**Hand cutter for plastic duct**

**Who needs it, and why**
- Crews laying fibre cable cut plastic duct in trenches and pits, away from power. Saws leave burrs and swarf that hinder couplings and cable.

**What it must do**
- Cut HDPE, PE, PVC and PEX duct up to 64 mm outside diameter, including 63 mm metric duct and 2 inch pipe (60.3 mm).
- Cut the largest duct with at most 300 N of squeeze, in 20 squeezes or fewer.
- Hold its progress while the hand relaxes.
- Let go of a half-cut duct without tools, but not by accident in normal cutting.

**Strength**
- Take no permanent set from a 300 N squeeze by a full hand at the handles' ends.

**Carrying and storage**
- Lock shut with no cutting edge exposed.
- Fit, locked, in a pouch space of 360 x 130 x 35 mm.
- Weigh no more than 700 g.
- Measure no more than 70 mm across the closed handles.

**Environment and service**
- Outdoor use in rain and dirt, with wiping and oiling as the only care.
- A worn blade can be changed with an ordinary screwdriver, and no other piece is thrown away.

**Business**
- 20,000 a year.
- A middle-priced trade tool.
- The maker casts and assembles hand tools. Its metal-casting dies have no side cores, and assembly is by hand at a bench.

## Design

## What one squeeze has to deliver

A full hand at the handle's end is centred about 165 mm from the handle's hinge. At 300 N it gives 300 x 0.165 = 49.5 N m. The blade must swing more than 100 degrees to admit and cut a 64 mm duct, while a hand can move the handle only some 24 degrees. The ratchet divides the cut into short feeds.

The feed per squeeze is the first choice. The blade opens 106.5 degrees. At 5 degrees a squeeze the cut takes 22 squeezes, which is too many. At 10 degrees it takes 11, but the same hand work is spread over more blade travel, so the mean force drops by 30% against a 7 degree feed. I take 7 degrees: 106.5 / 7 = 15.2, so 16 squeezes at most.

The drive pawl's pin sits 20.7 mm from the handle hinge. The pawl's line of push passes 20.5 mm from the hinge as the drive begins and 14.4 mm at the handle's closing stop. The push therefore rises from 49.5 / 0.0205 = 2.4 kN to 49.5 / 0.0144 = 3.4 kN. There it acts 43 mm from the blade's pivot and gives 146 N m, or 3.3 kN at the duct's middle, 44 mm out. The start of the stroke gives about 1.8 kN there.

## A jaw that admits 64 mm and hides the edge

The duct lies in a hook of 35 mm radius. With the blade open, the gap from hook tip to blade point is 65 mm. The hook has a wall on each side of the blade, so the duct is held up on both sides of the cut.

One straight edge would be simpler to grind, but it would meet the duct along a longer line and flatten it more before entering. I use two edges meeting in a blunt point, which enters first. When shut, the main edge lies 3.1 mm beyond the hook's cradle, so the duct is severed and the edge is covered.

The blade is 3 mm stainless steel 420, hardened to hold an edge and carry the teeth. Long bevels, 17.5 mm wide, thin it gently, and a short hone of 17 degrees a side gives the edge itself some strength. The slot in the body is 3.4 mm wide, or about 3.26 mm after a 0.07 mm coat on each face.

## Holding progress, then letting go

When the hand relaxes, the drive pawl slides back for the next tooth and something else must hold the blade. A friction brake would have to resist the springy duct and would also load every squeeze. A second pawl, the catch, holds by shape. By the end of a full squeeze it has dropped in, and the blade gives back 1.9 degrees before it beds. Both pawls are hardened 42CrMo4 with 1.2 mm round tips that bed in round gullets.

A thumb lever could lift the catch, but it is one more piece to find with a muddy glove, and it would not lift the drive pawl. I use the handle itself. A spring opens it 24 degrees, to a rubber buffer. Pulling it on to 42.5 degrees squeezes the buffer, carries the drive pawl off the teeth and lifts the catch by its tail. The blade's own spring then swings it open. I estimate the pull at 16 N at the grip, with a wide spread from the rubber's hardness.

The handle spring gives an estimated 180 N mm at least, against 120 N mm from the handle's weight, so the handle opens in any position.

## A body for 6.7 kN at the pivot

The pawl's push and the duct's reaction pull the blade's pivot the same way: 3.4 + 3.3 = 6.7 kN. Two 3 mm steel plates of this outline, about 11,300 mm² each, would weigh 11,300 x 6 x 0.00785 = 530 g. That leaves 170 g for everything else, and they would still need spacers.

Two die-cast A380 shells give the hook, housing, fixed handle and seats in one pair. Their walls are mostly 2.5 mm, with ribs. A hardened 9 mm sleeve carries the blade and spreads its load into both shells: 3,350 N over 9 x 4.95 mm is 75 MPa in each seat. The M5 pivot screw passes through the sleeve and clamps the shells on its ends, so tightening it cannot pinch the blade.

The handle turns on a hardened 8 mm pin in blind seats, with nothing to work loose outside. The catch shares this pin.

## Shapes that leave the die straight

At 20,000 a year, casting dies pay back and machining from solid does not. The shells part on a flat middle plane, and their inner pockets open toward it. The bores are machined afterwards. The buffer's T-slot is milled along a cast groove, since a die without side cores cannot form its lips.

The moving handle is a cast channel that opens toward the fixed handle, and its die pulls that way. Its narrower nose enters the body.

The blade is blanked from strip, its teeth are milled, its M3 and M6 threads are tapped, and it is ground after hardening. The pawls are metal injection moulded, because their outlines would cost much milling. The sleeve is turned, and the pins and stud are cold formed; the stud then gets a rolled thread and a slot. Springs and the latch loop are formed from wire. The PVC grips are injection moulded.

Screws, nut, E-clip, the blade's stop pin (an M6 slotted set screw) and the handle spring's grooved anchor pin are bought to standard.

## Bench assembly and a new blade

1. Fit the drive pawl, its spring, pin and clip in the handle, and lay the catch in the nose.
2. Screw the spring stud and the stop pin into the blade with thread lock, leaving 4.5 mm of the pin out on each face. Slide the buffer into the front shell.
3. Put the sleeve, anchor pin and handle spring in the rear shell, then the blade, handle and handle pin.
4. Hook up the handle spring, then add the catch spring and blade spring, all in open view.
5. Hold the handle shut, close the front shell, and fit three M3 screws and the M5 screw and nut.
6. Snap on the fixed grip, glue on the moving one, spring in the latch loop and stick on the label.

The fixed grip is snapped, not glued, because it wraps both shells and must come off for a blade change.

## Check against the brief

- **64 mm duct:** met; the jaw gap is 65 mm.
- **Cut at 300 N:** to be tested in HDPE, PE, PVC and PEX. The tool offers 1.8 to 3.3 kN at the duct's middle; if that falls short, the blade's bevel or the feed must change.
- **Squeezes:** met if 300 N completes each one: 16 at most, against 20.
- **Progress held:** met after each full squeeze until the duct is severed, with 1.9 degrees given back.
- **Release:** to be tested for pull and for accidental release. The catch starts to lift only 2.5 degrees past rest, so the buffer's hardness must be chosen to suit both.
- **No set at 300 N:** to be tested. The tooth roots are the tightest place, at an estimated 1,200 to 1,350 MPa. Steel 420 tempered near 200 °C yields at about 1,480 MPa, just 10% more, so the root stress must first be worked out more closely and the temper fixed.
- **Edge covered when locked:** met, by 3.1 mm.
- **Locked size:** met, 318 x 114 x 30.4 mm in a space of 360 x 130 x 35 mm; the latch loop sets the thickness.
- **Mass:** met, about 600 g of the 700 g allowed.
- **Closed handles:** met, 56 to 64 mm across, with 70 mm the limit.
- **Blade change:** met, with ordinary cross and flat screwdrivers; four cross-recess screws, with the loop and fixed grip taken off first. A riveted spring stud and a pressed stop pin would be thrown away with the worn blade, so both are slotted and screw out, to move over to the new one. The spare blade must come with a small tube of thread lock for them and the four screws, which isn't in the model yet. It is a bench job, not a trench job.
- **Rain and dirt:** to be tested. The ratchet is unsealed, and its blackened pawls and springs, bare sleeve and bare handle pin rely on oil; any that rust need a better finish or steel.
- **Middle price:** not costed; pieces, dies and bench time must be added up before the dies are ordered.

Three more weak spots stay open. At rest the handles measure about 128 mm over their outsides where the hand sits, so many users will start each squeeze with both hands, and release also takes two. The buyer has yet to be asked whether that will do; if not, the handle's 24 degrees must shrink and release needs another control. After the last stroke the teeth end, and the blade springs back to 8.2 degrees open if the handle is let out. About 2.5 mm of edge then shows until the handle is closed and latched, so the catch or another device must be made to hold the blade shut.

design.py (build123d, millimetres) builds the pieces and their assembly, and ends with product, the parts list, where each made piece names the folder of its shop programs. Its other words: bodies: what moves as one, the first standing still; joins: how the copies of a body hold; joints: a tree, each at 0 in the pose drawn; after: joints that move first; holds_by: the pair that keeps a setting, or hand, or load; flexible: thin and springy; stops: copies that meet at the end of a range; followers: pushed along until they touch; springs: their two ends; order: each copy with the way it comes from, and how far; show: about six seconds of the product at work; stands: false if it is held, hung or bolted down; bends: pressed aside as the other moves; yearly: how many are made in a year; spec: the ratings, loads, sizes and flows of such a product.

FILE: design.py
from functools import cache
from math import atan2, cos, degrees, dist, radians, sin, tan

from build123d import *


def radial(radius, angle, centre=(0, 0)):
    return centre[0] + radius * cos(radians(angle)), centre[1] + radius * sin(radians(angle))


def nose(out, down):
    """A point beside the handle's nose: out from the hinge, square to the nose's front edge, and down along that edge."""
    return radial(down, NOSE_ANGLE + 90, radial(out, NOSE_ANGLE, HINGE))


def swung(point, angle):
    """Where a point of the handle lies when that is opened by angle."""
    return radial(dist(point, HINGE), degrees(atan2(point[1] - HINGE[1], point[0] - HINGE[0])) + angle, HINGE)


def apex(centre, front, back):
    """Where the two flanks of a pawl's round tip would meet; they run off toward the angles front and back."""
    return radial(-PAWL_TIP_R / sin(radians(back - front) / 2), (front + back) / 2, centre)


# The tool's own frame: origin on the blade's pivot, y toward the hook, z out of the front face.
# An outline is a list of corners, (x, y) or (x, y, radius).
PIVOT_HEIGHT = 232.5

# Body halves
HANDLE_BACK = [(-28.7, -55, 28), (-43.8, -140, 600), (-45.3, -228.5, 19)]
BODY = [(7, 85), (4.5, 73), (-26.5, 15.5), (-57.2, -8, 12), (-47.7, -29, 60), *HANDLE_BACK, (-25.4, -229.8), (-23.7, -147, 600),
        (-8.3, -53, 28), (19, -31.7, 6), (51.5, -36.3, 9), (61.5, 24, 130), (56.6, 61, 34), (31, 77.5, 80)]
PANEL = [(-27, 40), (-27, -14, 94), (-7.5, -59), (22.5, -20, 114), (36.5, 33, 94), (35.5, 71.5, 36), (-5, 90)]  # its foot
CORNER = [(10, -38), (42.5, -3.8, 120), (62, 30), (85, 30), (85, -55), (10, -55)]  # its foot
CRADLE, CRADLE_R = (-8, 43.7), 35  # takes 63 mm metric duct and 2 inch pipe, 64 at most
FACE_Z, FOOT_Z, PANEL_Z, PANEL_TAPER, CROWN_R = 10, 7, 14.75, 48, 2000
EDGE_R, RIM_R, DRAFT = 3.5, 1.5, 3
WALL, CRADLE_WALL, RIB, POCKET_R, ROOT_R, DEEP_Z = 2.5, 4.2, 2, 1.8, 0.8, 11
LATCH, LATCH_HOLE = (-34.3, -210.5), 3.4
HUB_R, BOSS_R, LATCH_BOSS_R, PEG_BOSS_R = 8.4, 5.2, 4.2, 3.5
PEGS, PEG_D, PEG_H = [(-27.5, -106), (-34.5, -184)], 3.4, 3  # set the handle's halves to each other
SOCKET = [(x, y, 1.9) for x, y in ((-1.95, -2.3), (1.95, -2.3), (1.95, 2.3), (-1.95, 2.3))]  # a peg's, long for the castings' shrinkage
RIBS = [((24, 36), (62, 29)), ((24, 50.3), (60, 50.3)), ((18, 60), (38, 80)), ((0, 0), (-56, -14)), ((0, 0), (-42, -42)),
        ((-36, -49), (0, -54)), *[((-50, y), (-8, y)) for y in (*range(-80, -190, -26), LATCH[1])]]
GUSSETS, GUSSET_L, GUSSET_W = (-70, -29, 25), 45, 4  # low ribs from the hub, under the blade spring's sweep
OVAL, OVAL_SIZE, OVAL_ANGLE, OVAL_DEPTH = (41.3, 19.8), (10.5, 5.3), 53, 0.8
LABEL, LABEL_SIZE, LABEL_ANGLE, LABEL_T, LABEL_SEAT = (-3, -14), (26.5, 11.5), -7, 0.2, 0.3
SCREWS = [(49.7, 50.3), (49.9, -6.1), (-16.3, -51.7)]
SCREW_D, SCREW_L, SCREW_HOLE, SCREW_SEAT, SCREW_RECESS = 3, 12, 3.4, 6.5, 7.4
BOLT_D, BOLT_L, BOLT_HOLE, BOLT_SEAT, BOLT_RECESS = 5, 25, 5.5, 10.3, 11.8
NUT_FLATS, NUT_SEAT = 8.5, 10  # pocket for an ISO 4032 M5 nut
SLEEVE_D, SLEEVE_BORE, SLEEVE_SEAT, FIT = 9, 5.3, 7, 0.04  # the screw clamps both seats' floors on the sleeve's ends
SLOT_Z, SWEEP_GAP, TRACK_R = 1.7, 0.7, 42.5
SLOT = [(0, 0), (41, 10), (48.5, 100), (-100, 100), (-100, 30)]

# Blade, drawn shut
BLADE_T, BLADE_R = 3, 79.5
OVERRUN, SWING = -1.5, 106.5  # degrees: shut on its stop pin, and open for a 64 duct
POINT, EDGE_ANGLE, EDGE_L, HEEL_ANGLE, HEEL_L = (22, 15.8), 68.5, 55.3, 222, 15
BEVEL_W, LAND, HONE_ANGLE = 17.5, 0.3, 17
PITCH, TIP_R, SEAT_R, DRIVE_SEAT, SPARE_TEETH, TEETH = 7, 45.5, 44, -72, 3, 19  # the spare teeth serve the catch
LAST_SEAT = DRIVE_SEAT + SPARE_TEETH * PITCH
TOOTH = [(46.7, -2, 0.75), (41.25, -1.2, 1.25)]  # crest and gullet: radius, degrees from the gullet's centre, rounding
RATCHET = [(*radial(r, LAST_SEAT - k * PITCH + a), f) for k in reversed(range(TEETH + 1)) for r, a, f in TOOTH][1:-1]
BLADE = [POINT, radial(EDGE_L, EDGE_ANGLE, POINT), (24.5, 76.8, 22), (-2.5, 52.5, 60), (-30.5, 3.5, 4), *RATCHET,
         (*radial(TRACK_R, LAST_SEAT - 1.4), 2), (8.5, -21, 25), (*radial(HEEL_L + 3, HEEL_ANGLE, POINT), 6)]
STOP_R, STOP_ANGLE, STOP_D, STOP_L, STOP_GAP = 22, 172, 6, 12, 0.5  # an M6 set screw, in a curved track of both halves
STOP_PIN, STOP_END = radial(STOP_R, STOP_ANGLE), STOP_ANGLE + OVERRUN + degrees((STOP_GAP - STOP_L / 2 * tan(radians(DRAFT / 2))) / STOP_R)
STUD_R, STUD_ANGLE, STUD_D, STUD_NECK, STUD_HEAD, STUD_TOP, STUD_SLOT, STUD_SLOT_DEPTH = 17.5, -100, 3, 2.8, 3.5, 7, 0.8, 1.2
STUD = radial(STUD_R, STUD_ANGLE)
POST, POST_D, POST_TOP, COLLAR_D = (52, 24), 2.7, 7.3, 4.2  # the blade spring lies on the collars of stud and post, and the front half shuts it in

# Moving handle, drawn latched
HINGE, HINGE_D, HINGE_L, HINGE_SEAT, CHAMFER = (45.5, -25.5), 8, 26.5, 13.5, 0.35
SQUEEZED, REST, LIFT, RELEASE = -2, 24, 26.5, 42.5  # degrees open: on the closing stop, on the buffer, at the catch's tail, on the outward stop
NOSE_R, NOSE_ANGLE, LUG_R, LUG_ANGLE = 7.4, 136, 17, 104  # the front edge is the closing stop, the lugs the outward one
PAWL_PIN, PIN_D, PIN_HEAD, PIN_HEAD_T, PIN_ROUND = (32.2, -41.3), 5.03, 8, 1.8, 0.8
PIN_SHANK, PIN_GRIP, PIN_L = 4.95, 20.7, 23.1
CLIP_D, CLIP_GROOVE, CLIP_T, GROOVE_W = 9, 4, 0.7, 0.8  # DIN 6799, for a shaft of 5 h11
LEVER_FRONT = [(-8.8, -230), (-12, -122, 330), (6.4, -57, 40), (16, -38.8, 6), (*nose(NOSE_R, 24), 13), (*nose(NOSE_R, -2.1), 2),
               (*radial(NOSE_R, LUG_ANGLE, HINGE), 1.5), radial(LUG_R, LUG_ANGLE, HINGE)]
NOSE_BACK = [(45.8, -9.9, 1.5), (46.8, -14.8, 2.5), (54.6, -20.2, 5)]
LEVER_BACK = [(54, -29, 10), (41.8, -48.2, 40), (27, -60, 12), (24.7, -70, 20), (24.5, -79.8, 4), (16.8, -85.2, 6), (6.2, -135, 280), (8.8, -228.6, 16)]
LEVER_SIDE = [(-7.6, -270), *LEVER_FRONT[1:], (41, 0), (70, 0), (70, -270)]  # all that lies behind the open side
LEVER_OPEN = [(-40, -230.8), (-40, NOSE_BACK[-1][1]), NOSE_BACK[-1][:2], *LEVER_BACK]  # the back, run out past the open side
NOSE_OPEN = [(10, LEVER_BACK[1][1]), (10, LEVER_FRONT[-1][1]), LEVER_FRONT[-1], *NOSE_BACK, LEVER_BACK[0], LEVER_BACK[1][:2]]
SHOULDER = [(0, -32.9), (60, -38.7)]
LEVER_Z, NOSE_Z, CATCH_SLOT_Z, HEAD_BAY_Z, CHANNEL_Z = 10.1, 7.9, 3.05, 4.7, 6.85  # half widths at the pawl pin
LEVER_DRAFT, CHANNEL_DRAFT, LEVER_R, NOSE_EDGE, LEVER_RIBS = 0.6, 1.3, 2, 0.8, (-68, -105, -142, -180)
BACK_END = [(51.2, -27.6), (54.2, -27.5)]  # the flat that lifts the catch's tail
CATCH_SLOT = [(10, -43), (40.5, -43, 2), (51, -29.6, 4), (*BACK_END[0], 0.3), (72.2, -26.9), (72.2, 0), (10, 0)]
FIN, FIN_FOOT, FIN_T, FIN_HOLE = radial(13.7, 95.5, HINGE), -14.4, 2, 2  # the rear lug's thin tip, for the handle spring
NOSE_ROOM = [(*swung(nose(NOSE_R + 0.2, 30), SQUEEZED), 2), (*swung(nose(NOSE_R + 0.2, 8), SQUEEZED), 5), (*nose(NOSE_R + 0.7, 5), 5),
             (*radial(NOSE_R + 0.9, LUG_ANGLE + RELEASE + 1.4, HINGE), 0.8), (*radial(LUG_R + 1, LUG_ANGLE + RELEASE + 0.9, HINGE), 1),
             (*radial(LUG_R + 2.8, 122, HINGE), 14), (46.8, -8.4, 2), (47.8, -13.3, 2), (59, -20.5, 2), (62, -50, 2)]
NOSE_ROOM_Z = 8.3
NOSE_WALL = [(15, -50), (19, -27), nose(11, 11), nose(11, 0), (45.5, -8), (70, -8), (70, -50)]  # solid round that room
T_SLOT_W, T_SLOT_H, T_SLOT_NECK = 8, 5, 4.8  # the buffer's seat, milled along a cast groove; its lips keep the buffer off the blade
BUFFER_OUT, BUFFER_MOUTH, BUFFER_END, BUFFER_WALL_START = 15, -2.5, 16, 2  # out from the hinge and down along the nose
BUFFER_WAY = [nose(BUFFER_OUT, BUFFER_MOUTH), nose(BUFFER_OUT, BUFFER_END - T_SLOT_W / 2)]
BUFFER_WALL = [(*nose(BUFFER_OUT + side * (T_SLOT_W / 2 + WALL), down), r) for side, down, r in
               ((-1, BUFFER_WALL_START, 0), (1, BUFFER_WALL_START, 1), (1, BUFFER_END + WALL, T_SLOT_W / 2 + WALL), (-1, BUFFER_END + WALL, 0))]
BUFFER_T, BUFFER_W, BUFFER_FOOT = 4, 7, 8.4  # 90 Shore A; its shank has room to bulge, its round foot is tight in the slot
BUFFER_SIDE = [(BUFFER_W / 2, BUFFER_END - 7, 2), (BUFFER_FOOT / 2, BUFFER_END - 5, 2), (BUFFER_FOOT / 2, BUFFER_END, T_SLOT_W / 2)]
BUFFER = [*[(*radial(BUFFER_OUT + side * BUFFER_W / 2, LUG_ANGLE + REST, HINGE), r) for side, r in ((-1, 0.6), (1, 1.5))],
          *[(*nose(BUFFER_OUT + side * out, down), r) for side in (1, -1) for out, down, r in BUFFER_SIDE[::side]]]

# Pawls: round tips that bed in the gullets
PAWL_TIP_R, PAWL_W, PAWL_GAP, PAWL_EYE, PAWL_DRAFT, PAWL_EDGE = 1.2, 8.8, 5.4, 4.4, 0.6, 0.5
PAWL_TIP, PAWL_FRONT, PAWL_WEB, PAWL_TOP = radial(SEAT_R, DRIVE_SEAT - 0.05), -54, -33, 11.6
PAWL_APEX = apex(PAWL_TIP, PAWL_FRONT, PAWL_TOP)
PAWL = [(*PAWL_APEX, PAWL_TIP_R), (*radial(8.5, PAWL_FRONT, PAWL_APEX), 1.5),
        *[(*radial(2 ** 0.5 * PAWL_EYE, PAWL_TOP + a, PAWL_PIN), PAWL_EYE - 0.2) for a in (-45, 45)]]
PAWL_ROOT = radial(PAWL_TIP_R - 0.1, PAWL_WEB + 90, PAWL_TIP)
PAWL_ROOM = [radial(-5, PAWL_WEB, PAWL_ROOT), (*radial(7.5, PAWL_WEB, PAWL_ROOT), 2), (21.3, -60), (50, -60), (50, -25), (10, -25)]  # between its cheeks
PAWL_SWING, CATCH_SWING = (-43, 12), (-1.6, 17)  # degrees, from each one's stop to its highest lift
ROOF_ANGLE = PAWL_TOP + PAWL_SWING[0] + 2  # the roof of the handle's head bay is the drive pawl's stop
ROOF = [radial(along, ROOF_ANGLE, radial(PAWL_EYE + 0.25, ROOF_ANGLE + 90, PAWL_PIN)) for along in (-40, 30)]
BACK_OFF = 1.2  # degrees that the blade gives back after a stroke; after the last, where the teeth end, one tooth more
CATCH_TIP, CATCH_FRONT, CATCH_BACK = radial(SEAT_R, LAST_SEAT + PITCH + BACK_OFF), -49, -6
CATCH_APEX = apex(CATCH_TIP, CATCH_FRONT, CATCH_BACK)
CATCH_W, CATCH_HOLE, CATCH_HUB, CATCH_SEAT, SPIGOT_D, SPIGOT_L = 5.2, 8.1, 5.5, (51.1, -19.8), 2.8, 1.8
CATCH = [(*CATCH_APEX, PAWL_TIP_R), (*radial(7.8, CATCH_FRONT, CATCH_APEX), 2), (51.1, -29.8, CATCH_HUB), (*swung((50.8, BACK_END[0][1]), LIFT), 0.4),
         (*swung(BACK_END[1], LIFT), 0.7), (53.7, CATCH_SEAT[1], 0.7), (42.6, CATCH_SEAT[1], CATCH_HUB), (*radial(6.7, CATCH_BACK, CATCH_APEX), 3)]

# Springs
BLADE_SPRING_D, BLADE_SPRING_WIRE, BLADE_SPRING_FREE, BLADE_SPRING_Z = 5, 0.6, 41.2, 4.45  # before the blade
STUD_HOOK, POST_HOOK = STUD_NECK / 2 + BLADE_SPRING_WIRE, POST_D / 2 + 0.1 + BLADE_SPRING_WIRE  # how far each hook passes its pin
BLADE_SPRING_L = STUD_HOOK + dist(STUD, POST) + POST_HOOK
COLLAR_Z, NECK_TOP = BLADE_SPRING_Z - BLADE_SPRING_WIRE / 2, BLADE_SPRING_Z + BLADE_SPRING_WIRE / 2 + 0.2
HANDLE_SPRING_D, HANDLE_SPRING_WIRE, HANDLE_SPRING_FREE, HANDLE_SPRING_Z = 5.2, 0.8, 34.6, -4.7  # opens the handle with 290 to 180 N mm, against 120 of weight
ANCHOR, ANCHOR_D, ANCHOR_L, ANCHOR_NECK, ANCHOR_END, ANCHOR_BOSS = (1, -30.4), 3, 10, 1.5, 2, 7  # a DIN 1469 pin, driven to the floor of its hole
ANCHOR_HOOK, FIN_HOOK, ANCHOR_HOLE = ANCHOR_NECK / 2 + HANDLE_SPRING_WIRE, 0.1, ANCHOR_L - ANCHOR_END - HANDLE_SPRING_Z
HANDLE_SPRING_L = ANCHOR_HOOK + dist(ANCHOR, FIN) + FIN_HOOK
TROUGH, TROUGH_Z = [(*radial(across, 113, radial(along, 23, ANCHOR)), 1) for along, across in ((-5, -4.5), (39, -3.4), (39, 3.4), (-5, 4.5))], 8  # its room
CATCH_SPRING_D, CATCH_SPRING_WIRE, CATCH_SPRING_L, CATCH_SPRING_FREE = 4, 0.5, 10.5, 14.5
SPRING_TOP = (CATCH_SEAT[0], CATCH_SEAT[1] + CATCH_SPRING_L)
COIL_R, COIL_WIRE, COIL_PITCH, COIL_TURNS, COIL_FREE = 3.5, 0.8, 0.85, 4, -65
BACK_LEG, BACK_LEG_L, NOSE_LEG, NOSE_LEG_L = 237.4, 21, 224.6, 16
COIL_ANGLE = 360 * COIL_TURNS + 180 + NOSE_LEG - BACK_LEG
COIL_L = COIL_PITCH * COIL_ANGLE / 360
BACK_TIP = (*radial(BACK_LEG_L, BACK_LEG, radial(COIL_R, BACK_LEG + 90)), -COIL_L / 2)
NOSE_TIP = (*radial(NOSE_LEG_L, NOSE_LEG, radial(COIL_R, NOSE_LEG - 90)), COIL_L / 2)

# Grips and latch
FIXED_BACK = [(10, -53.6), (-32, -53.6), (-46.8, -140, 600), (-48.3, -232, 21), (10, -233.3)]
FIXED_EDGE = [(-90, -57.8), (-12.2, -65.7, 3), (-25, -147, 600), (-26.8, -270), (-90, -270)]
FIXED_ROOM = [(10, -55), HANDLE_BACK[0][:2], *HANDLE_BACK[1:], (10, -232.1)]
MOVING_BACK = [(-40, -52.8), (32.5, -52.8), (27.8, -70, 20), (27.5, -81.5, 6), (19.5, -87, 6), (9.3, -135, 280), (12.4, -232, 19), (-40, -233.2)]
MOVING_EDGE = [(70, -68.2), LEVER_FRONT[2][:2], LEVER_FRONT[1], (-7.6, -270), (70, -270)]
GRIP_WALL, GRIP_R, GRIP_INNER_R, GRIP_GAP = 1.5, 5, 3, 0.1
BARB_X, BARB_Y, BARB_L, BARB_DEPTH = -21.5, -70, 4.5, 0.75  # with the loop it holds the fixed grip, which comes off for a change of blade
BARB_BAY = [(-30.2, BARB_Y), (BARB_X, BARB_Y), (BARB_X, -45), (-30.2, -45)]  # behind it the mould's slide leaves flat pads that fit the handle
GROOVES, GROOVE_R, GROOVE_DEPTH = range(-96, -200, -8), 1.5, 0.4
WIRE_D, LOOP_BENDS, GRIP_HOLE, GRIP_SINK = 3, (3.5, 8, 3.5) * 2, 3.8, 6
LOOP_CRANK, LOOP_BAR, LOOP_Z = (-23.5, -200.3), (11.5, -200.3), 13.7
LOOP_END_Z, LOOP_PRESS_Z, LOOP_FREE = 8, 12.9, 1.2  # its legs are sprung against the grip with 10 N, so it stays where it is put
LOOP_LEG = [(*LATCH, LOOP_END_Z), (*LATCH, LOOP_PRESS_Z), (*LOOP_CRANK, LOOP_Z), (*LOOP_BAR, LOOP_Z)]
LOOP = [Vector(corner) for corner in LOOP_LEG] + [Vector(x, y, -z) for x, y, z in reversed(LOOP_LEG)]
LATCH_OFF, LATCH_SWING, PINCH = 105, 265, -0.5  # degrees: loop clear of the handle, loop's whole swing, squeeze that frees it
LOOP_ANGLE = degrees(atan2(LOOP_BAR[1] - LATCH[1], LOOP_BAR[0] - LATCH[0]))
LOOP_SEAT = [(-1.55, -1.1, 0.5), (2, -2.4), (2, 2.4), (-1.55, 1.1, 0.5)]  # the loop's notch, its floor square to the pull


def profile(corners):
    with BuildSketch() as sketch:
        with BuildLine():
            FilletPolyline([c[:2] for c in corners], radius=[c[2] if c[2:] else 0 for c in corners], close=True)
        make_face()
    return sketch.face()


def drafted(face, z, height, taper, top_r=0):
    """The face raised from level z, leaning in by taper, with its top edge rounded."""
    with BuildPart() as part:
        extrude(face.moved(Pos(0, 0, z)), height, dir=(0, 0, 1))
        draft(part.faces().sort_by(Axis.Z)[1:-1], Plane.XY.offset(z), taper)
        if top_r:
            fillet(part.faces().sort_by(Axis.Z)[-1].edges(), top_r)
    return part.part


def cone(at, z, height, d, taper=DRAFT):
    """A round of diameter d at level z that widens by taper as it goes up, or down if height is negative."""
    r, wide = d / 2, d / 2 + abs(height) * tan(radians(taper))
    return Solid.make_cone(r, wide, abs(height), Plane((*at, z), z_dir=(0, 0, height)))


def recess(shape):
    """The recess for a screw's head or a nut, with its floor's edge rounded."""
    with BuildPart() as part:
        add(shape)
        fillet(part.faces().sort_by(Axis.Z)[0].edges(), 0.5)
    return part.part


def eased(pockets):
    """The faces of a sketch with their corners rounded."""
    return [offset(offset(face, -POCKET_R), POCKET_R).face() for face in pockets.faces()]


@cache
def body_outline():
    with BuildSketch() as sketch:
        add(profile(BODY))
        with Locations(CRADLE):
            Circle(CRADLE_R, mode=Mode.SUBTRACT)
    return sketch.face()


@cache
def half_outside():
    """The outer shape of both halves above the parting: the face, the V panel that runs out as the hook's rim, and the raised corner."""
    with BuildPart() as panel:
        add(drafted(body_outline(), 0, PANEL_Z + 1, DRAFT))
        with BuildSketch(Plane.YZ), Locations((LABEL[1], PANEL_Z - CROWN_R)):
            Circle(CROWN_R)
        extrude(amount=70, both=True, mode=Mode.INTERSECT)
        fillet(panel.faces().sort_by(Axis.Z)[-1].edges(), RIM_R)
        add(drafted(profile(PANEL), FOOT_Z, 9, PANEL_TAPER), mode=Mode.INTERSECT)
    with BuildPart() as part:
        add(drafted(body_outline(), 0, FACE_Z, DRAFT, EDGE_R))
        add(panel.part)
        add(drafted(body_outline(), 0, PANEL_Z, DRAFT, EDGE_R) & drafted(profile(CORNER), FOOT_Z, 9, PANEL_TAPER))
    return part.part


def barb(play=0):
    """A ramp with a square back, inside the fixed grip's upper end; with play, its notch in each half."""
    x, z = BARB_X - play / 2, FACE_Z - BARB_DEPTH - play / 2
    with BuildPart() as part:
        with BuildSketch(Plane.XZ.offset(play - BARB_Y)):
            Polygon((x, z), (x + 1 + play, z), (x + 4 + play, z + 1.6), (x, z + 1.6), align=None)
        extrude(amount=-BARB_L - 2 * play)
    return part.part


def strung(start, end, before, z):
    """The place of a spring that runs from before start toward end."""
    along = (Vector(end) - Vector(start)).normalized()
    return Plane(Vector(*start, z) - along * before, x_dir=along.cross(Axis.Z.direction), z_dir=along).location


def buffer_way(width):
    with BuildSketch() as sketch:
        SlotArc(Edge.make_line(*BUFFER_WAY), width)
    return sketch.face()


def half_pockets(front):
    """The hollows between a half's walls, ribs and bosses."""
    with BuildSketch() as track:
        with Locations((-25, -20)):
            Rectangle(60, 56)
        Circle(TRACK_R, mode=Mode.INTERSECT)
        Circle(TRACK_R - WALL, mode=Mode.SUBTRACT)
    with BuildSketch() as pockets:
        offset(body_outline(), -WALL)
        with Locations(CRADLE):
            Circle(CRADLE_R + CRADLE_WALL, mode=Mode.SUBTRACT)
        add([track.sketch, profile(NOSE_WALL)], mode=Mode.SUBTRACT)
        for rib in RIBS:
            SlotArc(Edge.make_line(*rib), RIB, mode=Mode.SUBTRACT)
        for places, radius in (([(0, 0)], HUB_R), (SCREWS, BOSS_R), ([LATCH], LATCH_BOSS_R), (PEGS, PEG_BOSS_R)):
            with Locations(*places):
                Circle(radius, mode=Mode.SUBTRACT)
        with Locations(STOP_PIN):
            Rectangle(2 * STOP_D, STOP_D + WALL, STOP_ANGLE, (Align.CENTER, Align.MAX), Mode.SUBTRACT)
        if front:
            add(profile(BUFFER_WALL), mode=Mode.SUBTRACT)
    return pockets

@cache
def half_rooms(front):
    """What the core forms: ribbed pockets, the blade's slot, the stop pin's track, and the rooms of handle, springs and buffer."""
    pockets = half_pockets(front)
    with BuildSketch() as slot:
        add(profile(SLOT))
        Circle(BLADE_R + SWEEP_GAP, mode=Mode.INTERSECT)
        Circle(TIP_R + SWEEP_GAP)
        add(profile(BLADE[:5]), rotation=SWING)  # the slot's end stops the open blade
    with BuildSketch() as track:
        SlotArc(Edge.make_circle(STOP_R, start_angle=STOP_END, end_angle=STOP_ANGLE + SWING), STOP_D + 2 * STOP_GAP)
    with BuildSketch() as seat, Locations(SPRING_TOP):
        RectangleRounded(CATCH_SPRING_D + 0.6, CATCH_SPRING_L, 0.3, align=(Align.CENTER, Align.MAX))
    with BuildSketch() as deep:
        add([face for face in pockets.faces() if face.distance_to((0, 0, 0)) < 2 * HUB_R])
        for angle in GUSSETS:
            SlotArc(Edge.make_line((0, 0), radial(GUSSET_L, angle)), GUSSET_W, mode=Mode.SUBTRACT)
        if front:  # a low rib over the stud's whole way keeps the spring's hook on it
            SlotArc(Edge.make_circle(STUD_R, start_angle=-135, end_angle=GUSSETS[-1]), STUD_D, mode=Mode.SUBTRACT)
    vault = drafted(profile(PANEL), FOOT_Z - 3.5, 9, PANEL_TAPER)
    with BuildPart() as rooms:
        add([drafted(face, 0, FACE_Z - WALL, DRAFT, ROOT_R) for face in eased(pockets)])
        for face in eased(deep):
            add(drafted(face, 0, DEEP_Z, DRAFT, ROOT_R) & vault)
        add(drafted(track.face(), 0, FACE_Z - WALL, DRAFT / 2))
        add(drafted(profile(NOSE_ROOM), 0, NOSE_ROOM_Z, DRAFT / 2, 0.6))
        add(drafted(seat.face(), 0, CATCH_SPRING_D / 2 + 0.3, DRAFT / 2))
        extrude(slot.sketch, SLOT_Z)
        add(cone(LATCH, FACE_Z, -FACE_Z, LATCH_HOLE, 2))
        if front:
            add(drafted(buffer_way(T_SLOT_NECK), 0, NOSE_ROOM_Z, DRAFT / 2, 0.6))
            add([drafted(profile(SOCKET).moved(Pos(*at)), 0, PEG_H + 0.5, DRAFT) for at in PEGS])
        else:
            add(drafted(profile(TROUGH), 0, TROUGH_Z, DRAFT / 2))
            add(cone(ANCHOR, TROUGH_Z, FACE_Z, ANCHOR_BOSS), mode=Mode.SUBTRACT)
    return rooms.part


def posts():
    """What stands up from the rear half past the parting: the pegs, and the blade spring's post."""
    return [*[cone(at, -PEG_H, PEG_H + 1, PEG_D) for at in PEGS], cone(POST, -POST_TOP, POST_TOP, POST_D, 2),
            cone(POST, -COLLAR_Z, COLLAR_Z + FACE_Z - 1, COLLAR_D, 1.5)]


@cache
def half_skin(front):
    """What the cavity forms: the outside with its recesses."""
    with BuildPart() as part:
        add(half_outside())
        add([recess(cone(at, SCREW_SEAT, PANEL_Z, SCREW_RECESS, 2)) for at in SCREWS] + [barb(0.2)], mode=Mode.SUBTRACT)
        if front:
            add(recess(cone((0, 0), BOLT_SEAT, PANEL_Z, BOLT_RECESS, 2)), mode=Mode.SUBTRACT)
            with BuildSketch(Plane.XY.offset(FACE_Z - OVAL_DEPTH)), Locations(OVAL):
                Ellipse(*OVAL_SIZE, rotation=OVAL_ANGLE)
            extrude(amount=1, taper=-20, mode=Mode.SUBTRACT)
            with BuildSketch(Plane.XY.offset(PANEL_Z - LABEL_SEAT)), Locations(LABEL):
                SlotOverall(LABEL_SIZE[0] + 1, LABEL_SIZE[1] + 1, rotation=LABEL_ANGLE)
            extrude(amount=1, mode=Mode.SUBTRACT)
        else:
            hexagon = profile([(*radial(NUT_FLATS / 2 / cos(radians(30)), angle), 1) for angle in range(0, 360, 60)])
            add(recess(drafted(hexagon, NUT_SEAT, 7, -2)), mode=Mode.SUBTRACT)
    return part.part


def half(front):
    holes = [((0, 0), SLEEVE_D, SLEEVE_SEAT), ((0, 0), BOLT_HOLE, PANEL_Z), (HINGE, HINGE_D, HINGE_SEAT)]
    holes += [(at, SCREW_HOLE if front else SCREW_D, FACE_Z) for at in SCREWS]
    with BuildPart() as part:
        add(half_skin(front))
        add(half_rooms(front), mode=Mode.SUBTRACT)
        if front:
            extrude(buffer_way(T_SLOT_W).moved(Pos(0, 0, NOSE_ROOM_Z)), T_SLOT_H, dir=(0, 0, -1), mode=Mode.SUBTRACT)
        else:
            add(posts())
            holes.append((ANCHOR, ANCHOR_D, ANCHOR_HOLE))
        for at, d, depth in holes:
            with Locations(at):
                Cylinder(d / 2, 2 * depth, mode=Mode.SUBTRACT)
    return part.part


def make_front_half():
    return half(True)


def make_rear_half():
    return mirror(half(False), Plane.XY)


def make_blade():
    hone = LAND / 2 / (tan(radians(HONE_ANGLE)) - (BLADE_T - LAND) / 2 / BEVEL_W)
    with BuildPart() as part:
        extrude(profile(BLADE), BLADE_T / 2, both=True)
        Hole(SLEEVE_D / 2)
        for at, d in ((STUD, STUD_D), (STOP_PIN, STOP_D)):  # tapped M3 and M6
            with Locations(at):
                Hole(d / 2)
        for angle, start, length in ((HEEL_ANGLE - 180, radial(HEEL_L, HEEL_ANGLE, POINT), BLADE_R), (EDGE_ANGLE, radial(-10, EDGE_ANGLE, POINT), BLADE_R)):
            with BuildSketch(Plane((*start, 0), x_dir=(*radial(1, angle + 90), 0), z_dir=(*radial(1, angle), 0))):
                Polygon((0, 0), (hone, hone * tan(radians(HONE_ANGLE))), (BEVEL_W, BLADE_T / 2), (BEVEL_W, BLADE_T), (0, BLADE_T), align=None)
                mirror(about=Plane.XZ)
            extrude(amount=length, mode=Mode.SUBTRACT)
    return part.part


def grown(corners, by):
    return offset(profile(corners), by, kind=Kind.INTERSECTION).face()


def bar(face, half_width, taper, edge_r, at_x=PAWL_PIN[0]):
    """A face given width: half_width to each side at at_x, narrowing toward +x by taper, with rounded edges."""
    with BuildPart() as slab:
        extrude(face, half_width, both=True)
        fillet(slab.faces().sort_by(Axis.Z)[-1].edges(), edge_r)
    with BuildPart() as part:
        add(slab.part.rotate(Axis((at_x, 0, half_width / 3), (0, 1, 0)), taper))
        split(bisect_by=Plane.XY)
        mirror(about=Plane.XY)
    return part.part


def region(corners):
    """All that lies inside an outline, through the whole width."""
    with BuildPart() as part:
        extrude(profile(corners), 40, both=True)
    return part.part


@cache
def fin_reliefs():
    """What is left off the rear lug's tip, outside and inside."""
    with BuildPart() as part:
        with Locations((FIN[0], FIN_FOOT, 0)):
            Box(30, 20, 12, align=(Align.CENTER, Align.MIN, Align.MAX))
        with Locations((*FIN, HANDLE_SPRING_Z)):
            Box(40, 40, FIN_T, rotation=(0, -LEVER_DRAFT, 0), mode=Mode.SUBTRACT)
    return part.solids().sort_by(Axis.Z)


@cache
def lever_outside():
    below = region([(-50, -240), (-50, SHOULDER[0][1]), *SHOULDER, (60, -240)])
    with BuildPart() as part:
        add(bar(profile(LEVER_OPEN), LEVER_Z, LEVER_DRAFT, LEVER_R) & below)
        add(bar(profile(NOSE_OPEN), NOSE_Z, LEVER_DRAFT, NOSE_EDGE) - below)
        add(fin_reliefs()[0], mode=Mode.SUBTRACT)
    return part.part


@cache
def lever_channel():
    with BuildSketch() as bays:
        add(grown(LEVER_OPEN, -WALL))
        add(profile([*ROOF, (70, 0)]), mode=Mode.SUBTRACT)
        for y in LEVER_RIBS:
            add(profile([(-40, y - 0.1), (30, y - RIB), (30, y + RIB), (-40, y + 0.1)]), mode=Mode.SUBTRACT)
    with BuildPart() as part:
        add([bar(face, HEAD_BAY_Z if face.center().Y > LEVER_RIBS[0] else CHANNEL_Z, CHANNEL_DRAFT, ROOT_R) for face in eased(bays)])
        add([bar(profile(CATCH_SLOT), CATCH_SLOT_Z, LEVER_DRAFT, 0.5), fin_reliefs()[1]])
    return part.part


def make_moving_handle():
    with BuildPart() as part:
        add(lever_outside())
        add(region(LEVER_SIDE), mode=Mode.INTERSECT)
        add(lever_channel(), mode=Mode.SUBTRACT)
        for at, d in ((HINGE, HINGE_D), (PAWL_PIN, PIN_D)):
            with Locations(at):
                Hole(d / 2)
        with Locations((*FIN, HANDLE_SPRING_Z)):
            Cylinder(FIN_HOLE / 2, 2 * FIN_T, mode=Mode.SUBTRACT)
    return part.part


def lozenge(face, width):
    """A pawl's outline given width, with draft from the middle and rounded edges."""
    with BuildPart() as part:
        add(drafted(face, 0, width / 2, PAWL_DRAFT, PAWL_EDGE))
        mirror(about=Plane.XY)
    return part.part


def pawl_room():
    return bar(profile(PAWL_ROOM), PAWL_GAP / 2, -PAWL_DRAFT, ROOT_R)


def make_drive_pawl():
    """A solid nose that pushes the teeth, and two cheeks round the pin."""
    with BuildPart() as part:  # moulded, since sheet thick enough for the load won't fold to so narrow a U
        add(lozenge(profile(PAWL), PAWL_W))
        add(pawl_room(), mode=Mode.SUBTRACT)
        with Locations(PAWL_PIN):
            Hole(PIN_D / 2)
    return part.part


def make_catch_pawl():
    """Its tip holds the teeth; its tail has a spigot for the spring, and a flat underside for the handle to lift."""
    with BuildPart() as part:
        add(lozenge(profile(CATCH), CATCH_W))
        with Locations(Pos(*CATCH_SEAT) * Rot(-90, 0, 0)):
            add(turned([(0, -1), (SPIGOT_D / 2, -1), (SPIGOT_D / 2, SPIGOT_L, 0.8), (0, SPIGOT_L)]))
        with Locations(HINGE):
            Hole(CATCH_HOLE / 2)
    return part.part


def turned(points):
    """A round piece from its (r, z) outline."""
    with BuildPart() as part:
        with BuildSketch(Plane.XZ):
            add(profile(points))
        revolve()
    return part.part


def tube(d, wall, low, high):
    return turned([(d / 2, low), (d / 2, high), (d / 2 - wall, high), (d / 2 - wall, low)])


def make_pivot_sleeve():
    r, bore, z = (SLEEVE_D - FIT) / 2, SLEEVE_BORE / 2, SLEEVE_SEAT
    return turned([(bore, -z), (r - CHAMFER, -z), (r, CHAMFER - z), (r, z - CHAMFER), (r - CHAMFER, z), (bore, z)])


def make_handle_pin():
    r = (HINGE_D - FIT) / 2
    return turned([(0, 0), (r - CHAMFER, 0), (r, CHAMFER), (r, HINGE_L - CHAMFER), (r - CHAMFER, HINGE_L), (0, HINGE_L)])


def make_pawl_pin():
    r, groove = PIN_SHANK / 2, CLIP_GROOVE / 2
    return turned([(0, -PIN_HEAD_T), (PIN_HEAD / 2, -PIN_HEAD_T, PIN_ROUND), (PIN_HEAD / 2, 0), (r, 0), (r, PIN_GRIP), (groove, PIN_GRIP), (groove, PIN_GRIP + GROOVE_W),
                   (r, PIN_GRIP + GROOVE_W), (r, PIN_L - CHAMFER), (r - CHAMFER, PIN_L), (0, PIN_L)])


def hooked(d, wire, length, twist=0):
    r, coils = (d - wire) / 2, d - wire / 2
    with BuildPart() as hook:
        with BuildLine(Plane.XZ):
            Line((-r, coils), (-r, d / 2))
            CenterArc((0, d / 2), r, 180, 180)
        with BuildSketch(Plane((-r, 0, coils))):
            Circle(0.49 * wire)
        sweep()
    with BuildPart() as part:
        add([tube(d, wire, coils, length - coils), hook.part, Pos(0, 0, length) * Rot(0, 0, twist) * Rot(180, 0, 0) * hook.part])
    return part.part


def make_blade_spring():
    return hooked(BLADE_SPRING_D, BLADE_SPRING_WIRE, BLADE_SPRING_L)


def make_handle_spring():
    return hooked(HANDLE_SPRING_D, HANDLE_SPRING_WIRE, HANDLE_SPRING_L, 90)


def make_buffer():
    """The handle rests on it; only a deliberate pull squeezes it as far as the release."""
    with BuildPart() as part:
        extrude(profile(BUFFER), BUFFER_T, dir=(0, 0, 1))
    return part.part


def make_catch_spring():
    return tube(CATCH_SPRING_D, CATCH_SPRING_WIRE, 0, CATCH_SPRING_L)


def make_pawl_spring():
    """Round the pawl pin; one leg lies on the handle's back, the other under the pawl's nose."""
    with BuildPart() as part:
        with BuildLine() as path:
            coil = Helix(COIL_PITCH, COIL_L, COIL_R, center=(0, 0, -COIL_L / 2), mode=Mode.PRIVATE).rotate(Axis.Z, BACK_LEG + 90)
            Line(BACK_TIP, coil @ 0)
            add(coil)
            Line(coil @ 1, NOSE_TIP)
        with BuildSketch(Plane(BACK_TIP, z_dir=coil @ 0 - Vector(BACK_TIP))):
            Circle(COIL_WIRE / 2)
        sweep(path=path.wire(), is_frenet=True)
    return part.part


def make_latch_loop():
    with BuildPart() as part:
        with BuildLine():
            FilletPolyline(LOOP, radius=LOOP_BENDS)
        with BuildSketch(Plane(LOOP[0])):
            Circle(WIRE_D / 2)
        sweep()
    return part.part


def grip_outside(back, edge, way, at_x):
    """A grip before it is hollowed; its back looks along x times way, and has grooves across it."""
    with BuildPart() as part:
        add(bar(profile(back), FACE_Z + GRIP_GAP + GRIP_WALL, way * LEVER_DRAFT, GRIP_R, at_x) & region(edge))
        crests = [(profile(back) & Edge.make_line((-60, y), (60, y))).vertices().sort_by(Axis.X)[-(way > 0)] for y in GROOVES]
        with Locations(*[(v.X + way * (GROOVE_R - GROOVE_DEPTH), v.Y) for v in crests]):
            Cylinder(GROOVE_R, 30, mode=Mode.SUBTRACT)
    return part.part


def fixed_grip_solids():
    at_x = HANDLE_BACK[-1][0]
    with BuildPart() as room:
        add(bar(grown(FIXED_ROOM, GRIP_GAP), FACE_Z + GRIP_GAP, -LEVER_DRAFT, GRIP_INNER_R, at_x))
        add(region(BARB_BAY), mode=Mode.SUBTRACT)
        extrude(profile(BARB_BAY), FACE_Z + GRIP_GAP, both=True)
        add([barb(), mirror(barb(), Plane.XY, Mode.PRIVATE)], mode=Mode.SUBTRACT)
    return grip_outside(FIXED_BACK, FIXED_EDGE, -1, at_x), room.part


def loop_hole():
    """Through the grip's wall, sunk for the bend of the loop."""
    z, r, sunk = FACE_Z + GRIP_GAP + GRIP_WALL + 0.15, GRIP_HOLE / 2, GRIP_SINK / 2
    return Pos(*LATCH) * turned([(0, 0), (r, 0), (r, z - sunk + r), (sunk, z), (sunk, 35), (0, 35)])


def moving_grip_solids():
    seat = Pos(*LOOP_BAR) * Rot(0, 0, LOOP_ANGLE) * region(LOOP_SEAT)
    return grip_outside(MOVING_BACK, MOVING_EDGE, 1, PAWL_PIN[0]) - seat, bar(grown(LEVER_OPEN, GRIP_GAP), LEVER_Z + GRIP_GAP, LEVER_DRAFT, LEVER_R)


def make_fixed_grip():
    outside, room = fixed_grip_solids()
    with BuildPart() as part:
        add(outside - room)
        add([loop_hole(), mirror(loop_hole(), Plane.XY, Mode.PRIVATE)], mode=Mode.SUBTRACT)
    return part.part


def make_moving_grip():
    outside, room = moving_grip_solids()
    with BuildPart() as part:
        add(outside - room)
    return part.part


def make_label():
    with BuildPart() as part:
        with BuildSketch():
            SlotOverall(*LABEL_SIZE)
        extrude(amount=LABEL_T)
    return part.part

def pan_screw(d, length, head_d, head_h):
    """ISO 7045, with its cross recess."""
    with BuildPart() as part:
        add(turned([(0, -length), (0.4 * d, -length), (d / 2, 0.1 * d - length), (d / 2, 0), (head_d / 2, 0), (head_d / 2, 0.8 * head_h, 0.45 * head_h),
                    (0.2 * head_d, head_h, 0.4 * head_d), (0, head_h)]))
        with BuildSketch(Plane.XZ):
            Polygon((-0.29 * head_d, head_h), (-0.08 * head_d, 0.3 * head_h), (0.08 * head_d, 0.3 * head_h), (0.29 * head_d, head_h), align=None)
        wing = extrude(amount=0.07 * head_d, both=True, mode=Mode.SUBTRACT)
        add(wing, rotation=(0, 0, 90), mode=Mode.SUBTRACT)
    return part.part


def make_body_screw():
    return pan_screw(SCREW_D, SCREW_L, 5.6, 2.4)


def make_pivot_screw():
    return pan_screw(BOLT_D, BOLT_L, 9.5, 3.7)


def make_pivot_nut():
    """ISO 4032."""
    with BuildPart() as part:
        with BuildSketch():
            RegularPolygon(4, 6, major_radius=False)
        extrude(amount=4.7)
        add(turned([(BOLT_D / 2, 0), (3.9, 0), (4.8, 0.5), (4.8, 4.2), (3.9, 4.7), (BOLT_D / 2, 4.7)]), mode=Mode.INTERSECT)
    return part.part


def stud_outline(tail, shank=STUD_D):
    """The stud's half section, from its tail up: shank, collar, the neck for the spring's hook, and a head that the hook passes."""
    steps = [(shank, BLADE_T / 2), (COLLAR_D, BLADE_T / 2), (COLLAR_D, COLLAR_Z), (STUD_NECK, COLLAR_Z), (STUD_NECK, NECK_TOP), (STUD_HEAD, NECK_TOP), (STUD_HEAD, STUD_TOP)]
    return [*tail, *[(d / 2, z) for d, z in steps], (0, STUD_TOP)]


def make_spring_stud():
    """Screwed into the blade up to its collar, with a slot for a flat screwdriver."""
    r, z = STUD_D / 2, -BLADE_T / 2
    with BuildPart() as part:
        add(turned(stud_outline([(0, z), (r - CHAMFER, z), (r, z + CHAMFER)])))
        with Locations((0, 0, STUD_TOP)):
            Box(2 * STUD_HEAD, STUD_SLOT, 2 * STUD_SLOT_DEPTH, mode=Mode.SUBTRACT)
    return part.part


def make_stop_pin():
    """ISO 4766: a slotted set screw with a flat point."""
    r, z = STOP_D / 2, STOP_L / 2
    with BuildPart() as part:
        add(turned([(0, -z), (r - 1, -z), (r, 1 - z), (r, z - 0.5), (r - 0.5, z), (0, z)]))
        with Locations((0, 0, z)):
            Box(2 * STOP_D, 1, 3.6, mode=Mode.SUBTRACT)
    return part.part


def make_anchor_pin():
    """DIN 1469: a grooved pin with a neck for a spring's hook."""
    r, neck, z = ANCHOR_D / 2, ANCHOR_NECK / 2, HANDLE_SPRING_WIRE / 2 + 0.1
    return turned([(0, ANCHOR_END - ANCHOR_L), (r, ANCHOR_END - ANCHOR_L, 0.4), (r, -z), (neck, -z), (neck, z), (r, z), (r, ANCHOR_END, 0.4), (0, ANCHOR_END)])


def make_clip():
    with BuildPart() as part:
        with BuildSketch():
            Circle(CLIP_D / 2)
            Circle(CLIP_GROOVE / 2, mode=Mode.SUBTRACT)
            Polygon((0, 1.67), (-1.5, 1.67), (-5, 2.6), (-5, -2.6), (-1.5, -1.67), (0, -1.67), align=None, mode=Mode.SUBTRACT)
            for start in (35, -80):
                SlotArc(Edge.make_circle(2.4, start_angle=start, end_angle=start + 45), 1.4, mode=Mode.SUBTRACT)
        extrude(amount=CLIP_T)
    return part.part


STAND = Location((0, 0, PIVOT_HEIGHT), (90, 0, 0))
FLIP = Rot(180, 0, 0)

if __name__ == "__main__":
    body_screw = make_body_screw()
    assembly = Compound(children=[
        STAND * make_rear_half(),  # Rear half-1
        STAND * make_front_half(),  # Front half-1
        STAND * make_blade(),  # Blade-1
        STAND * make_pivot_sleeve(),  # Pivot sleeve-1
        STAND * Pos(0, 0, BOLT_SEAT) * make_pivot_screw(),  # Pivot screw, thread lock-1
        STAND * Pos(0, 0, -NUT_SEAT) * FLIP * make_pivot_nut(),  # Pivot nut-1
        *[STAND * Pos(*at, SCREW_SEAT) * body_screw for at in SCREWS],  # Body screw, thread lock
        STAND * Pos(*STUD) * make_spring_stud(),  # Spring stud-1
        STAND * Pos(*STOP_PIN) * make_stop_pin(),  # Stop pin-1
        STAND * strung(STUD, POST, STUD_HOOK, BLADE_SPRING_Z) * make_blade_spring(),  # Blade spring-1
        STAND * strung(ANCHOR, FIN, ANCHOR_HOOK, HANDLE_SPRING_Z) * make_handle_spring(),  # Handle spring-1
        STAND * Pos(*ANCHOR, HANDLE_SPRING_Z) * make_anchor_pin(),  # Anchor pin-1
        STAND * Pos(0, 0, NOSE_ROOM_Z - BUFFER_T) * make_buffer(),  # Buffer-1
        STAND * make_moving_handle(),  # Moving handle-1
        STAND * Pos(*HINGE, -HINGE_L / 2) * make_handle_pin(),  # Handle pin-1
        STAND * make_drive_pawl(),  # Drive pawl-1
        STAND * Pos(*PAWL_PIN, -PIN_GRIP / 2) * make_pawl_pin(),  # Pawl pin-1
        STAND * Pos(*PAWL_PIN, PIN_GRIP / 2) * make_clip(),  # E-clip-1
        STAND * Pos(*PAWL_PIN) * make_pawl_spring(),  # Pawl spring-1
        STAND * make_catch_pawl(),  # Catch pawl-1
        STAND * Pos(*CATCH_SEAT) * Rot(-90, 0, 0) * make_catch_spring(),  # Catch spring-1
        STAND * make_fixed_grip(),  # Fixed grip-1
        STAND * make_moving_grip(),  # Moving grip-1
        STAND * make_latch_loop(),  # Latch loop-1
        STAND * Pos(*LABEL, PANEL_Z - LABEL_SEAT) * Rot(0, 0, LABEL_ANGLE) * make_label(),  # Label-1
    ])


def place(x, y, z=0):
    """A point of the tool's frame, in the standing product."""
    return [x, -z, y + PIVOT_HEIGHT]


def way(angle):
    x, y = radial(1, angle)
    return [x, 0, y]


FRONT, REAR = [0, -1, 0], [0, 1, 0]
BLUE = "#0088d2"


def stroke(to):
    """The handle opens while the catch holds the blade, then a squeeze feeds one tooth."""
    return [{"move": {"handle": REST, "blade": min(to + PITCH + BACK_OFF, SWING)}, "seconds": 0.15}, {"move": {"handle": 0, "blade": to}, "seconds": 0.2}]


product = {
    "name": "Ratcheting fibre duct cutter, 64 mm",
    "yearly": 20000,
    "pieces": {
        "Rear half": {"folder": "rear_half", "material": "aluminium A380", "finish": f"{BLUE} paint"},
        "Front half": {"folder": "front_half", "material": "aluminium A380", "finish": f"{BLUE} paint"},
        "Moving handle": {"folder": "moving_handle", "material": "aluminium A380", "finish": f"{BLUE} paint"},
        "Blade": {"folder": "blade", "material": "stainless steel 420", "finish": "stainless steel"},  # its high-carbon grade 1.4034
        "Pivot sleeve": {"folder": "pivot_sleeve", "material": "bearing steel 100Cr6", "finish": "steel"},
        "Drive pawl": {"folder": "drive_pawl", "material": "alloy steel 42CrMo4", "finish": "blackened steel"},
        "Catch pawl": {"folder": "catch_pawl", "material": "alloy steel 42CrMo4", "finish": "blackened steel"},
        "Handle pin": {"folder": "handle_pin", "material": "bolt steel 23MnB4", "finish": "steel"},
        "Pawl pin": {"folder": "pawl_pin", "material": "bolt steel 23MnB4", "finish": "nickel"},
        "Pawl spring": {"folder": "pawl_spring", "material": "spring steel", "finish": "blackened steel"},
        "Catch spring": {"folder": "catch_spring", "material": "spring steel", "finish": "blackened steel"},
        "Blade spring": {"folder": "blade_spring", "material": "spring steel", "finish": "blackened steel"},
        "Handle spring": {"folder": "handle_spring", "material": "spring steel", "finish": "blackened steel"},
        "Spring stud": {"folder": "spring_stud", "material": "bolt steel 23MnB4", "finish": "zinc steel"},
        "Buffer": {"folder": "buffer", "material": "rubber NBR", "finish": "black rubber"},
        "Fixed grip": {"folder": "fixed_grip", "material": "PVC", "finish": f"{BLUE} plastic"},
        "Moving grip": {"folder": "moving_grip", "material": "PVC", "finish": f"{BLUE} plastic"},
        "Latch loop": {"folder": "latch_loop", "material": "stainless steel 304", "finish": "stainless steel", "flexible": True},  # hard-drawn wire
        "Label": {"folder": "label", "material": "PET", "finish": "white plastic"},
        "Body screw, thread lock": {"bought": f"ISO7045 M{SCREW_D}x{SCREW_L}", "finish": "nickel"},
        "Pivot screw, thread lock": {"bought": f"ISO7045 M{BOLT_D}x{BOLT_L}", "finish": "nickel"},
        "Pivot nut": {"bought": f"ISO4032 M{BOLT_D}"},
        "E-clip": {"bought": f"DIN6799 {CLIP_GROOVE}", "finish": "stainless steel"},
        "Anchor pin": {"bought": f"grooved pin with neck DIN 1469 {ANCHOR_D} x {ANCHOR_L}", "material": "steel", "finish": "steel", "grams": 0.5},
        "Stop pin": {"bought": f"slotted set screw ISO 4766 M{STOP_D} x {STOP_L}", "material": "steel", "finish": "blackened steel", "grams": 2},
    },
    "bodies": {  # the handle pin, and the pawl pin with its clip, are free to turn in their holes
        "body": ["Rear half-1"],
        "blade": ["Blade-1", "Spring stud-1", "Stop pin-1"],
        "handle": ["Moving handle-1", "Moving grip-1", "Pawl pin-1", "E-clip-1", "Pawl spring-1"],
        "pawl": ["Drive pawl-1"],
        "catch": ["Catch pawl-1"],
        "latch": ["Latch loop-1"],
    },
    "joins": [  # thread lock holds stud and stop pin in the blade's threads; a screwdriver frees them
              ["Spring stud-1", "Blade-1", "glue"], ["Stop pin-1", "Blade-1", "glue"], ["E-clip-1", "Pawl pin-1", "snap"], ["Buffer-1", "Front half-1", "press"],
              ["Anchor pin-1", "Rear half-1", "press"], ["Fixed grip-1", "Rear half-1", "snap"], ["Fixed grip-1", "Front half-1", "snap"],
              ["Moving grip-1", "Moving handle-1", "glue"], ["Label-1", "Front half-1", "glue"]],
    "joints": [
        {"name": "latch", "type": "hinge", "on": "body", "moves": "latch", "at": place(*LATCH), "axis": REAR, "range": [0, LATCH_SWING], "after": {"handle": PINCH}, "holds_by": ["Latch loop-1", "Fixed grip-1"]},
        # Its spring opens the handle to the buffer, at REST; below 0 it drives the blade a little further
        {"name": "handle", "type": "hinge", "on": "body", "moves": "handle", "at": place(*HINGE), "axis": FRONT, "range": [SQUEEZED, RELEASE], "after": {"latch": LATCH_OFF}, "holds_by": "hand"},
        # The drive pawl feeds the blade a tooth a stroke and holds it as drawn; between strokes the catch holds it
        {"name": "blade", "type": "hinge", "on": "body", "moves": "blade", "at": place(0, 0), "axis": FRONT, "range": [OVERRUN, SWING], "after": {"latch": LATCH_OFF, "handle": RELEASE},
         "holds_by": ["Drive pawl-1", "Blade-1"]},
        {"name": "pawl", "type": "hinge", "on": "handle", "moves": "pawl", "at": place(*PAWL_PIN), "axis": FRONT, "range": list(PAWL_SWING)},
        {"name": "catch", "type": "hinge", "on": "body", "moves": "catch", "at": place(*HINGE), "axis": FRONT, "range": list(CATCH_SWING)},
    ],
    "followers": [{"joint": "pawl", "between": ["Drive pawl-1", "Blade-1"], "toward": -1},
                  {"joint": "catch", "between": ["Catch pawl-1", "Blade-1", "Moving handle-1"], "toward": -1}],
    "stops": [*[{"joint": "handle", "at": at, "between": ["Moving handle-1", "Rear half-1"]} for at in (SQUEEZED, RELEASE)],
              {"joint": "blade", "at": OVERRUN, "between": ["Stop pin-1", "Rear half-1"]}, {"joint": "blade", "at": SWING, "between": ["Blade-1", "Rear half-1"]},
              {"joint": "pawl", "at": PAWL_SWING[0], "between": ["Drive pawl-1", "Moving handle-1"]},
              {"joint": "catch", "at": CATCH_SWING[0], "between": ["Catch pawl-1", "Rear half-1"]}],
    "bends": [["Buffer-1", "Moving handle-1"]],
    "springs": [{"copy": "Blade spring-1", "from": ["blade", place(*STUD, BLADE_SPRING_Z)], "to": ["body", place(*POST, BLADE_SPRING_Z)]},
                {"copy": "Handle spring-1", "from": ["body", place(*ANCHOR, HANDLE_SPRING_Z)], "to": ["handle", place(*FIN, HANDLE_SPRING_Z)]},
                {"copy": "Catch spring-1", "from": ["catch", place(*CATCH_SEAT)], "to": ["body", place(*SPRING_TOP)]},
                {"copy": "Pawl spring-1", "from": ["handle", place(*(Vector(PAWL_PIN) + BACK_TIP))], "to": ["pawl", place(*(Vector(PAWL_PIN) + NOSE_TIP))]}],
    "order": [
        {"group": "lever", "steps": [
            {"put": ["Moving handle-1"]},
            {"group": "pawl", "steps": [{"put": ["Drive pawl-1"]}, {"put": ["Pawl spring-1"], "from": way(-71), "travel": 20}]},
            {"put": ["@pawl"], "from": way(180), "travel": 45},
            {"put": ["Pawl pin-1"], "from": REAR, "travel": 30},
            {"put": ["E-clip-1"], "from": way(0), "travel": 25},
            {"put": ["Catch pawl-1"], "from": way(130), "travel": 30}]},
        {"group": "blade", "steps": [{"put": ["Blade-1"]}, {"put": ["Spring stud-1", "Stop pin-1"], "from": FRONT, "travel": 20}]},
        {"group": "cover", "steps": [{"put": ["Front half-1"]}, {"put": ["Buffer-1"], "path": [[12 * c for c in way(NOSE_ANGLE - 90)], [20 * c for c in REAR]]}]},
        {"put": ["Rear half-1"]},
        {"put": ["Pivot sleeve-1", "Anchor pin-1"], "from": FRONT, "travel": 25},
        {"put": ["Handle spring-1"], "from": FRONT, "travel": 20},
        {"put": ["@blade"], "from": FRONT, "travel": 25},
        {"put": ["@lever"], "from": way(-65), "travel": 50},  # with the blade shut, the handle spring's free hook is in sight and is drawn into the fin
        {"put": ["Handle pin-1"], "from": FRONT, "travel": 30},
        {"put": ["Catch spring-1"], "from": FRONT, "travel": 20},
        {"put": ["Blade spring-1"], "from": FRONT, "travel": 20},  # over the stud's head and the post, with the blade open and the spring nearly slack
        {"put": ["@cover"], "from": FRONT, "travel": 30},  # with the handle held shut, so that its lug is clear of the buffer
        {"put": [f"Body screw, thread lock-{k}" for k in (1, 2, 3)], "from": FRONT, "travel": 25},
        {"put": ["Pivot nut-1"], "from": REAR, "travel": 15},
        {"put": ["Pivot screw, thread lock-1"], "from": FRONT, "travel": 35},
        {"put": ["Fixed grip-1"], "from": way(180), "travel": 40},
        {"put": ["Moving grip-1"], "from": way(0), "travel": 40},
        {"put": ["Latch loop-1"], "from": way(0), "travel": 60},
        {"put": ["Label-1"], "from": FRONT, "travel": 10}],
    "show": [{"move": {"handle": PINCH}, "seconds": 0.1}, {"move": {"latch": LATCH_OFF}, "seconds": 0.5}, stroke(0)[0], {"move": {"handle": RELEASE}, "seconds": 0.5},
             {"move": {"blade": SWING}, "seconds": 0.4}, *[step for k in reversed(range(int(SWING / PITCH))) for step in stroke(k * PITCH)],
             {"move": {"handle": PINCH}, "seconds": 0.1}, {"move": {"latch": 0}, "seconds": 0.5}, {"move": {"handle": 0}, "seconds": 0.1}],
    "spec": {"size": [110.5, 29.5, 317.5], "grams": 596, "loads": [{"on": "Moving grip-1", "newtons": 300, "way": way(180), "at": place(11, -190)}],
             "mates": [["Rear half-1", "duct 64"], ["Front half-1", "duct 64"]]},
    "stands": False,
}
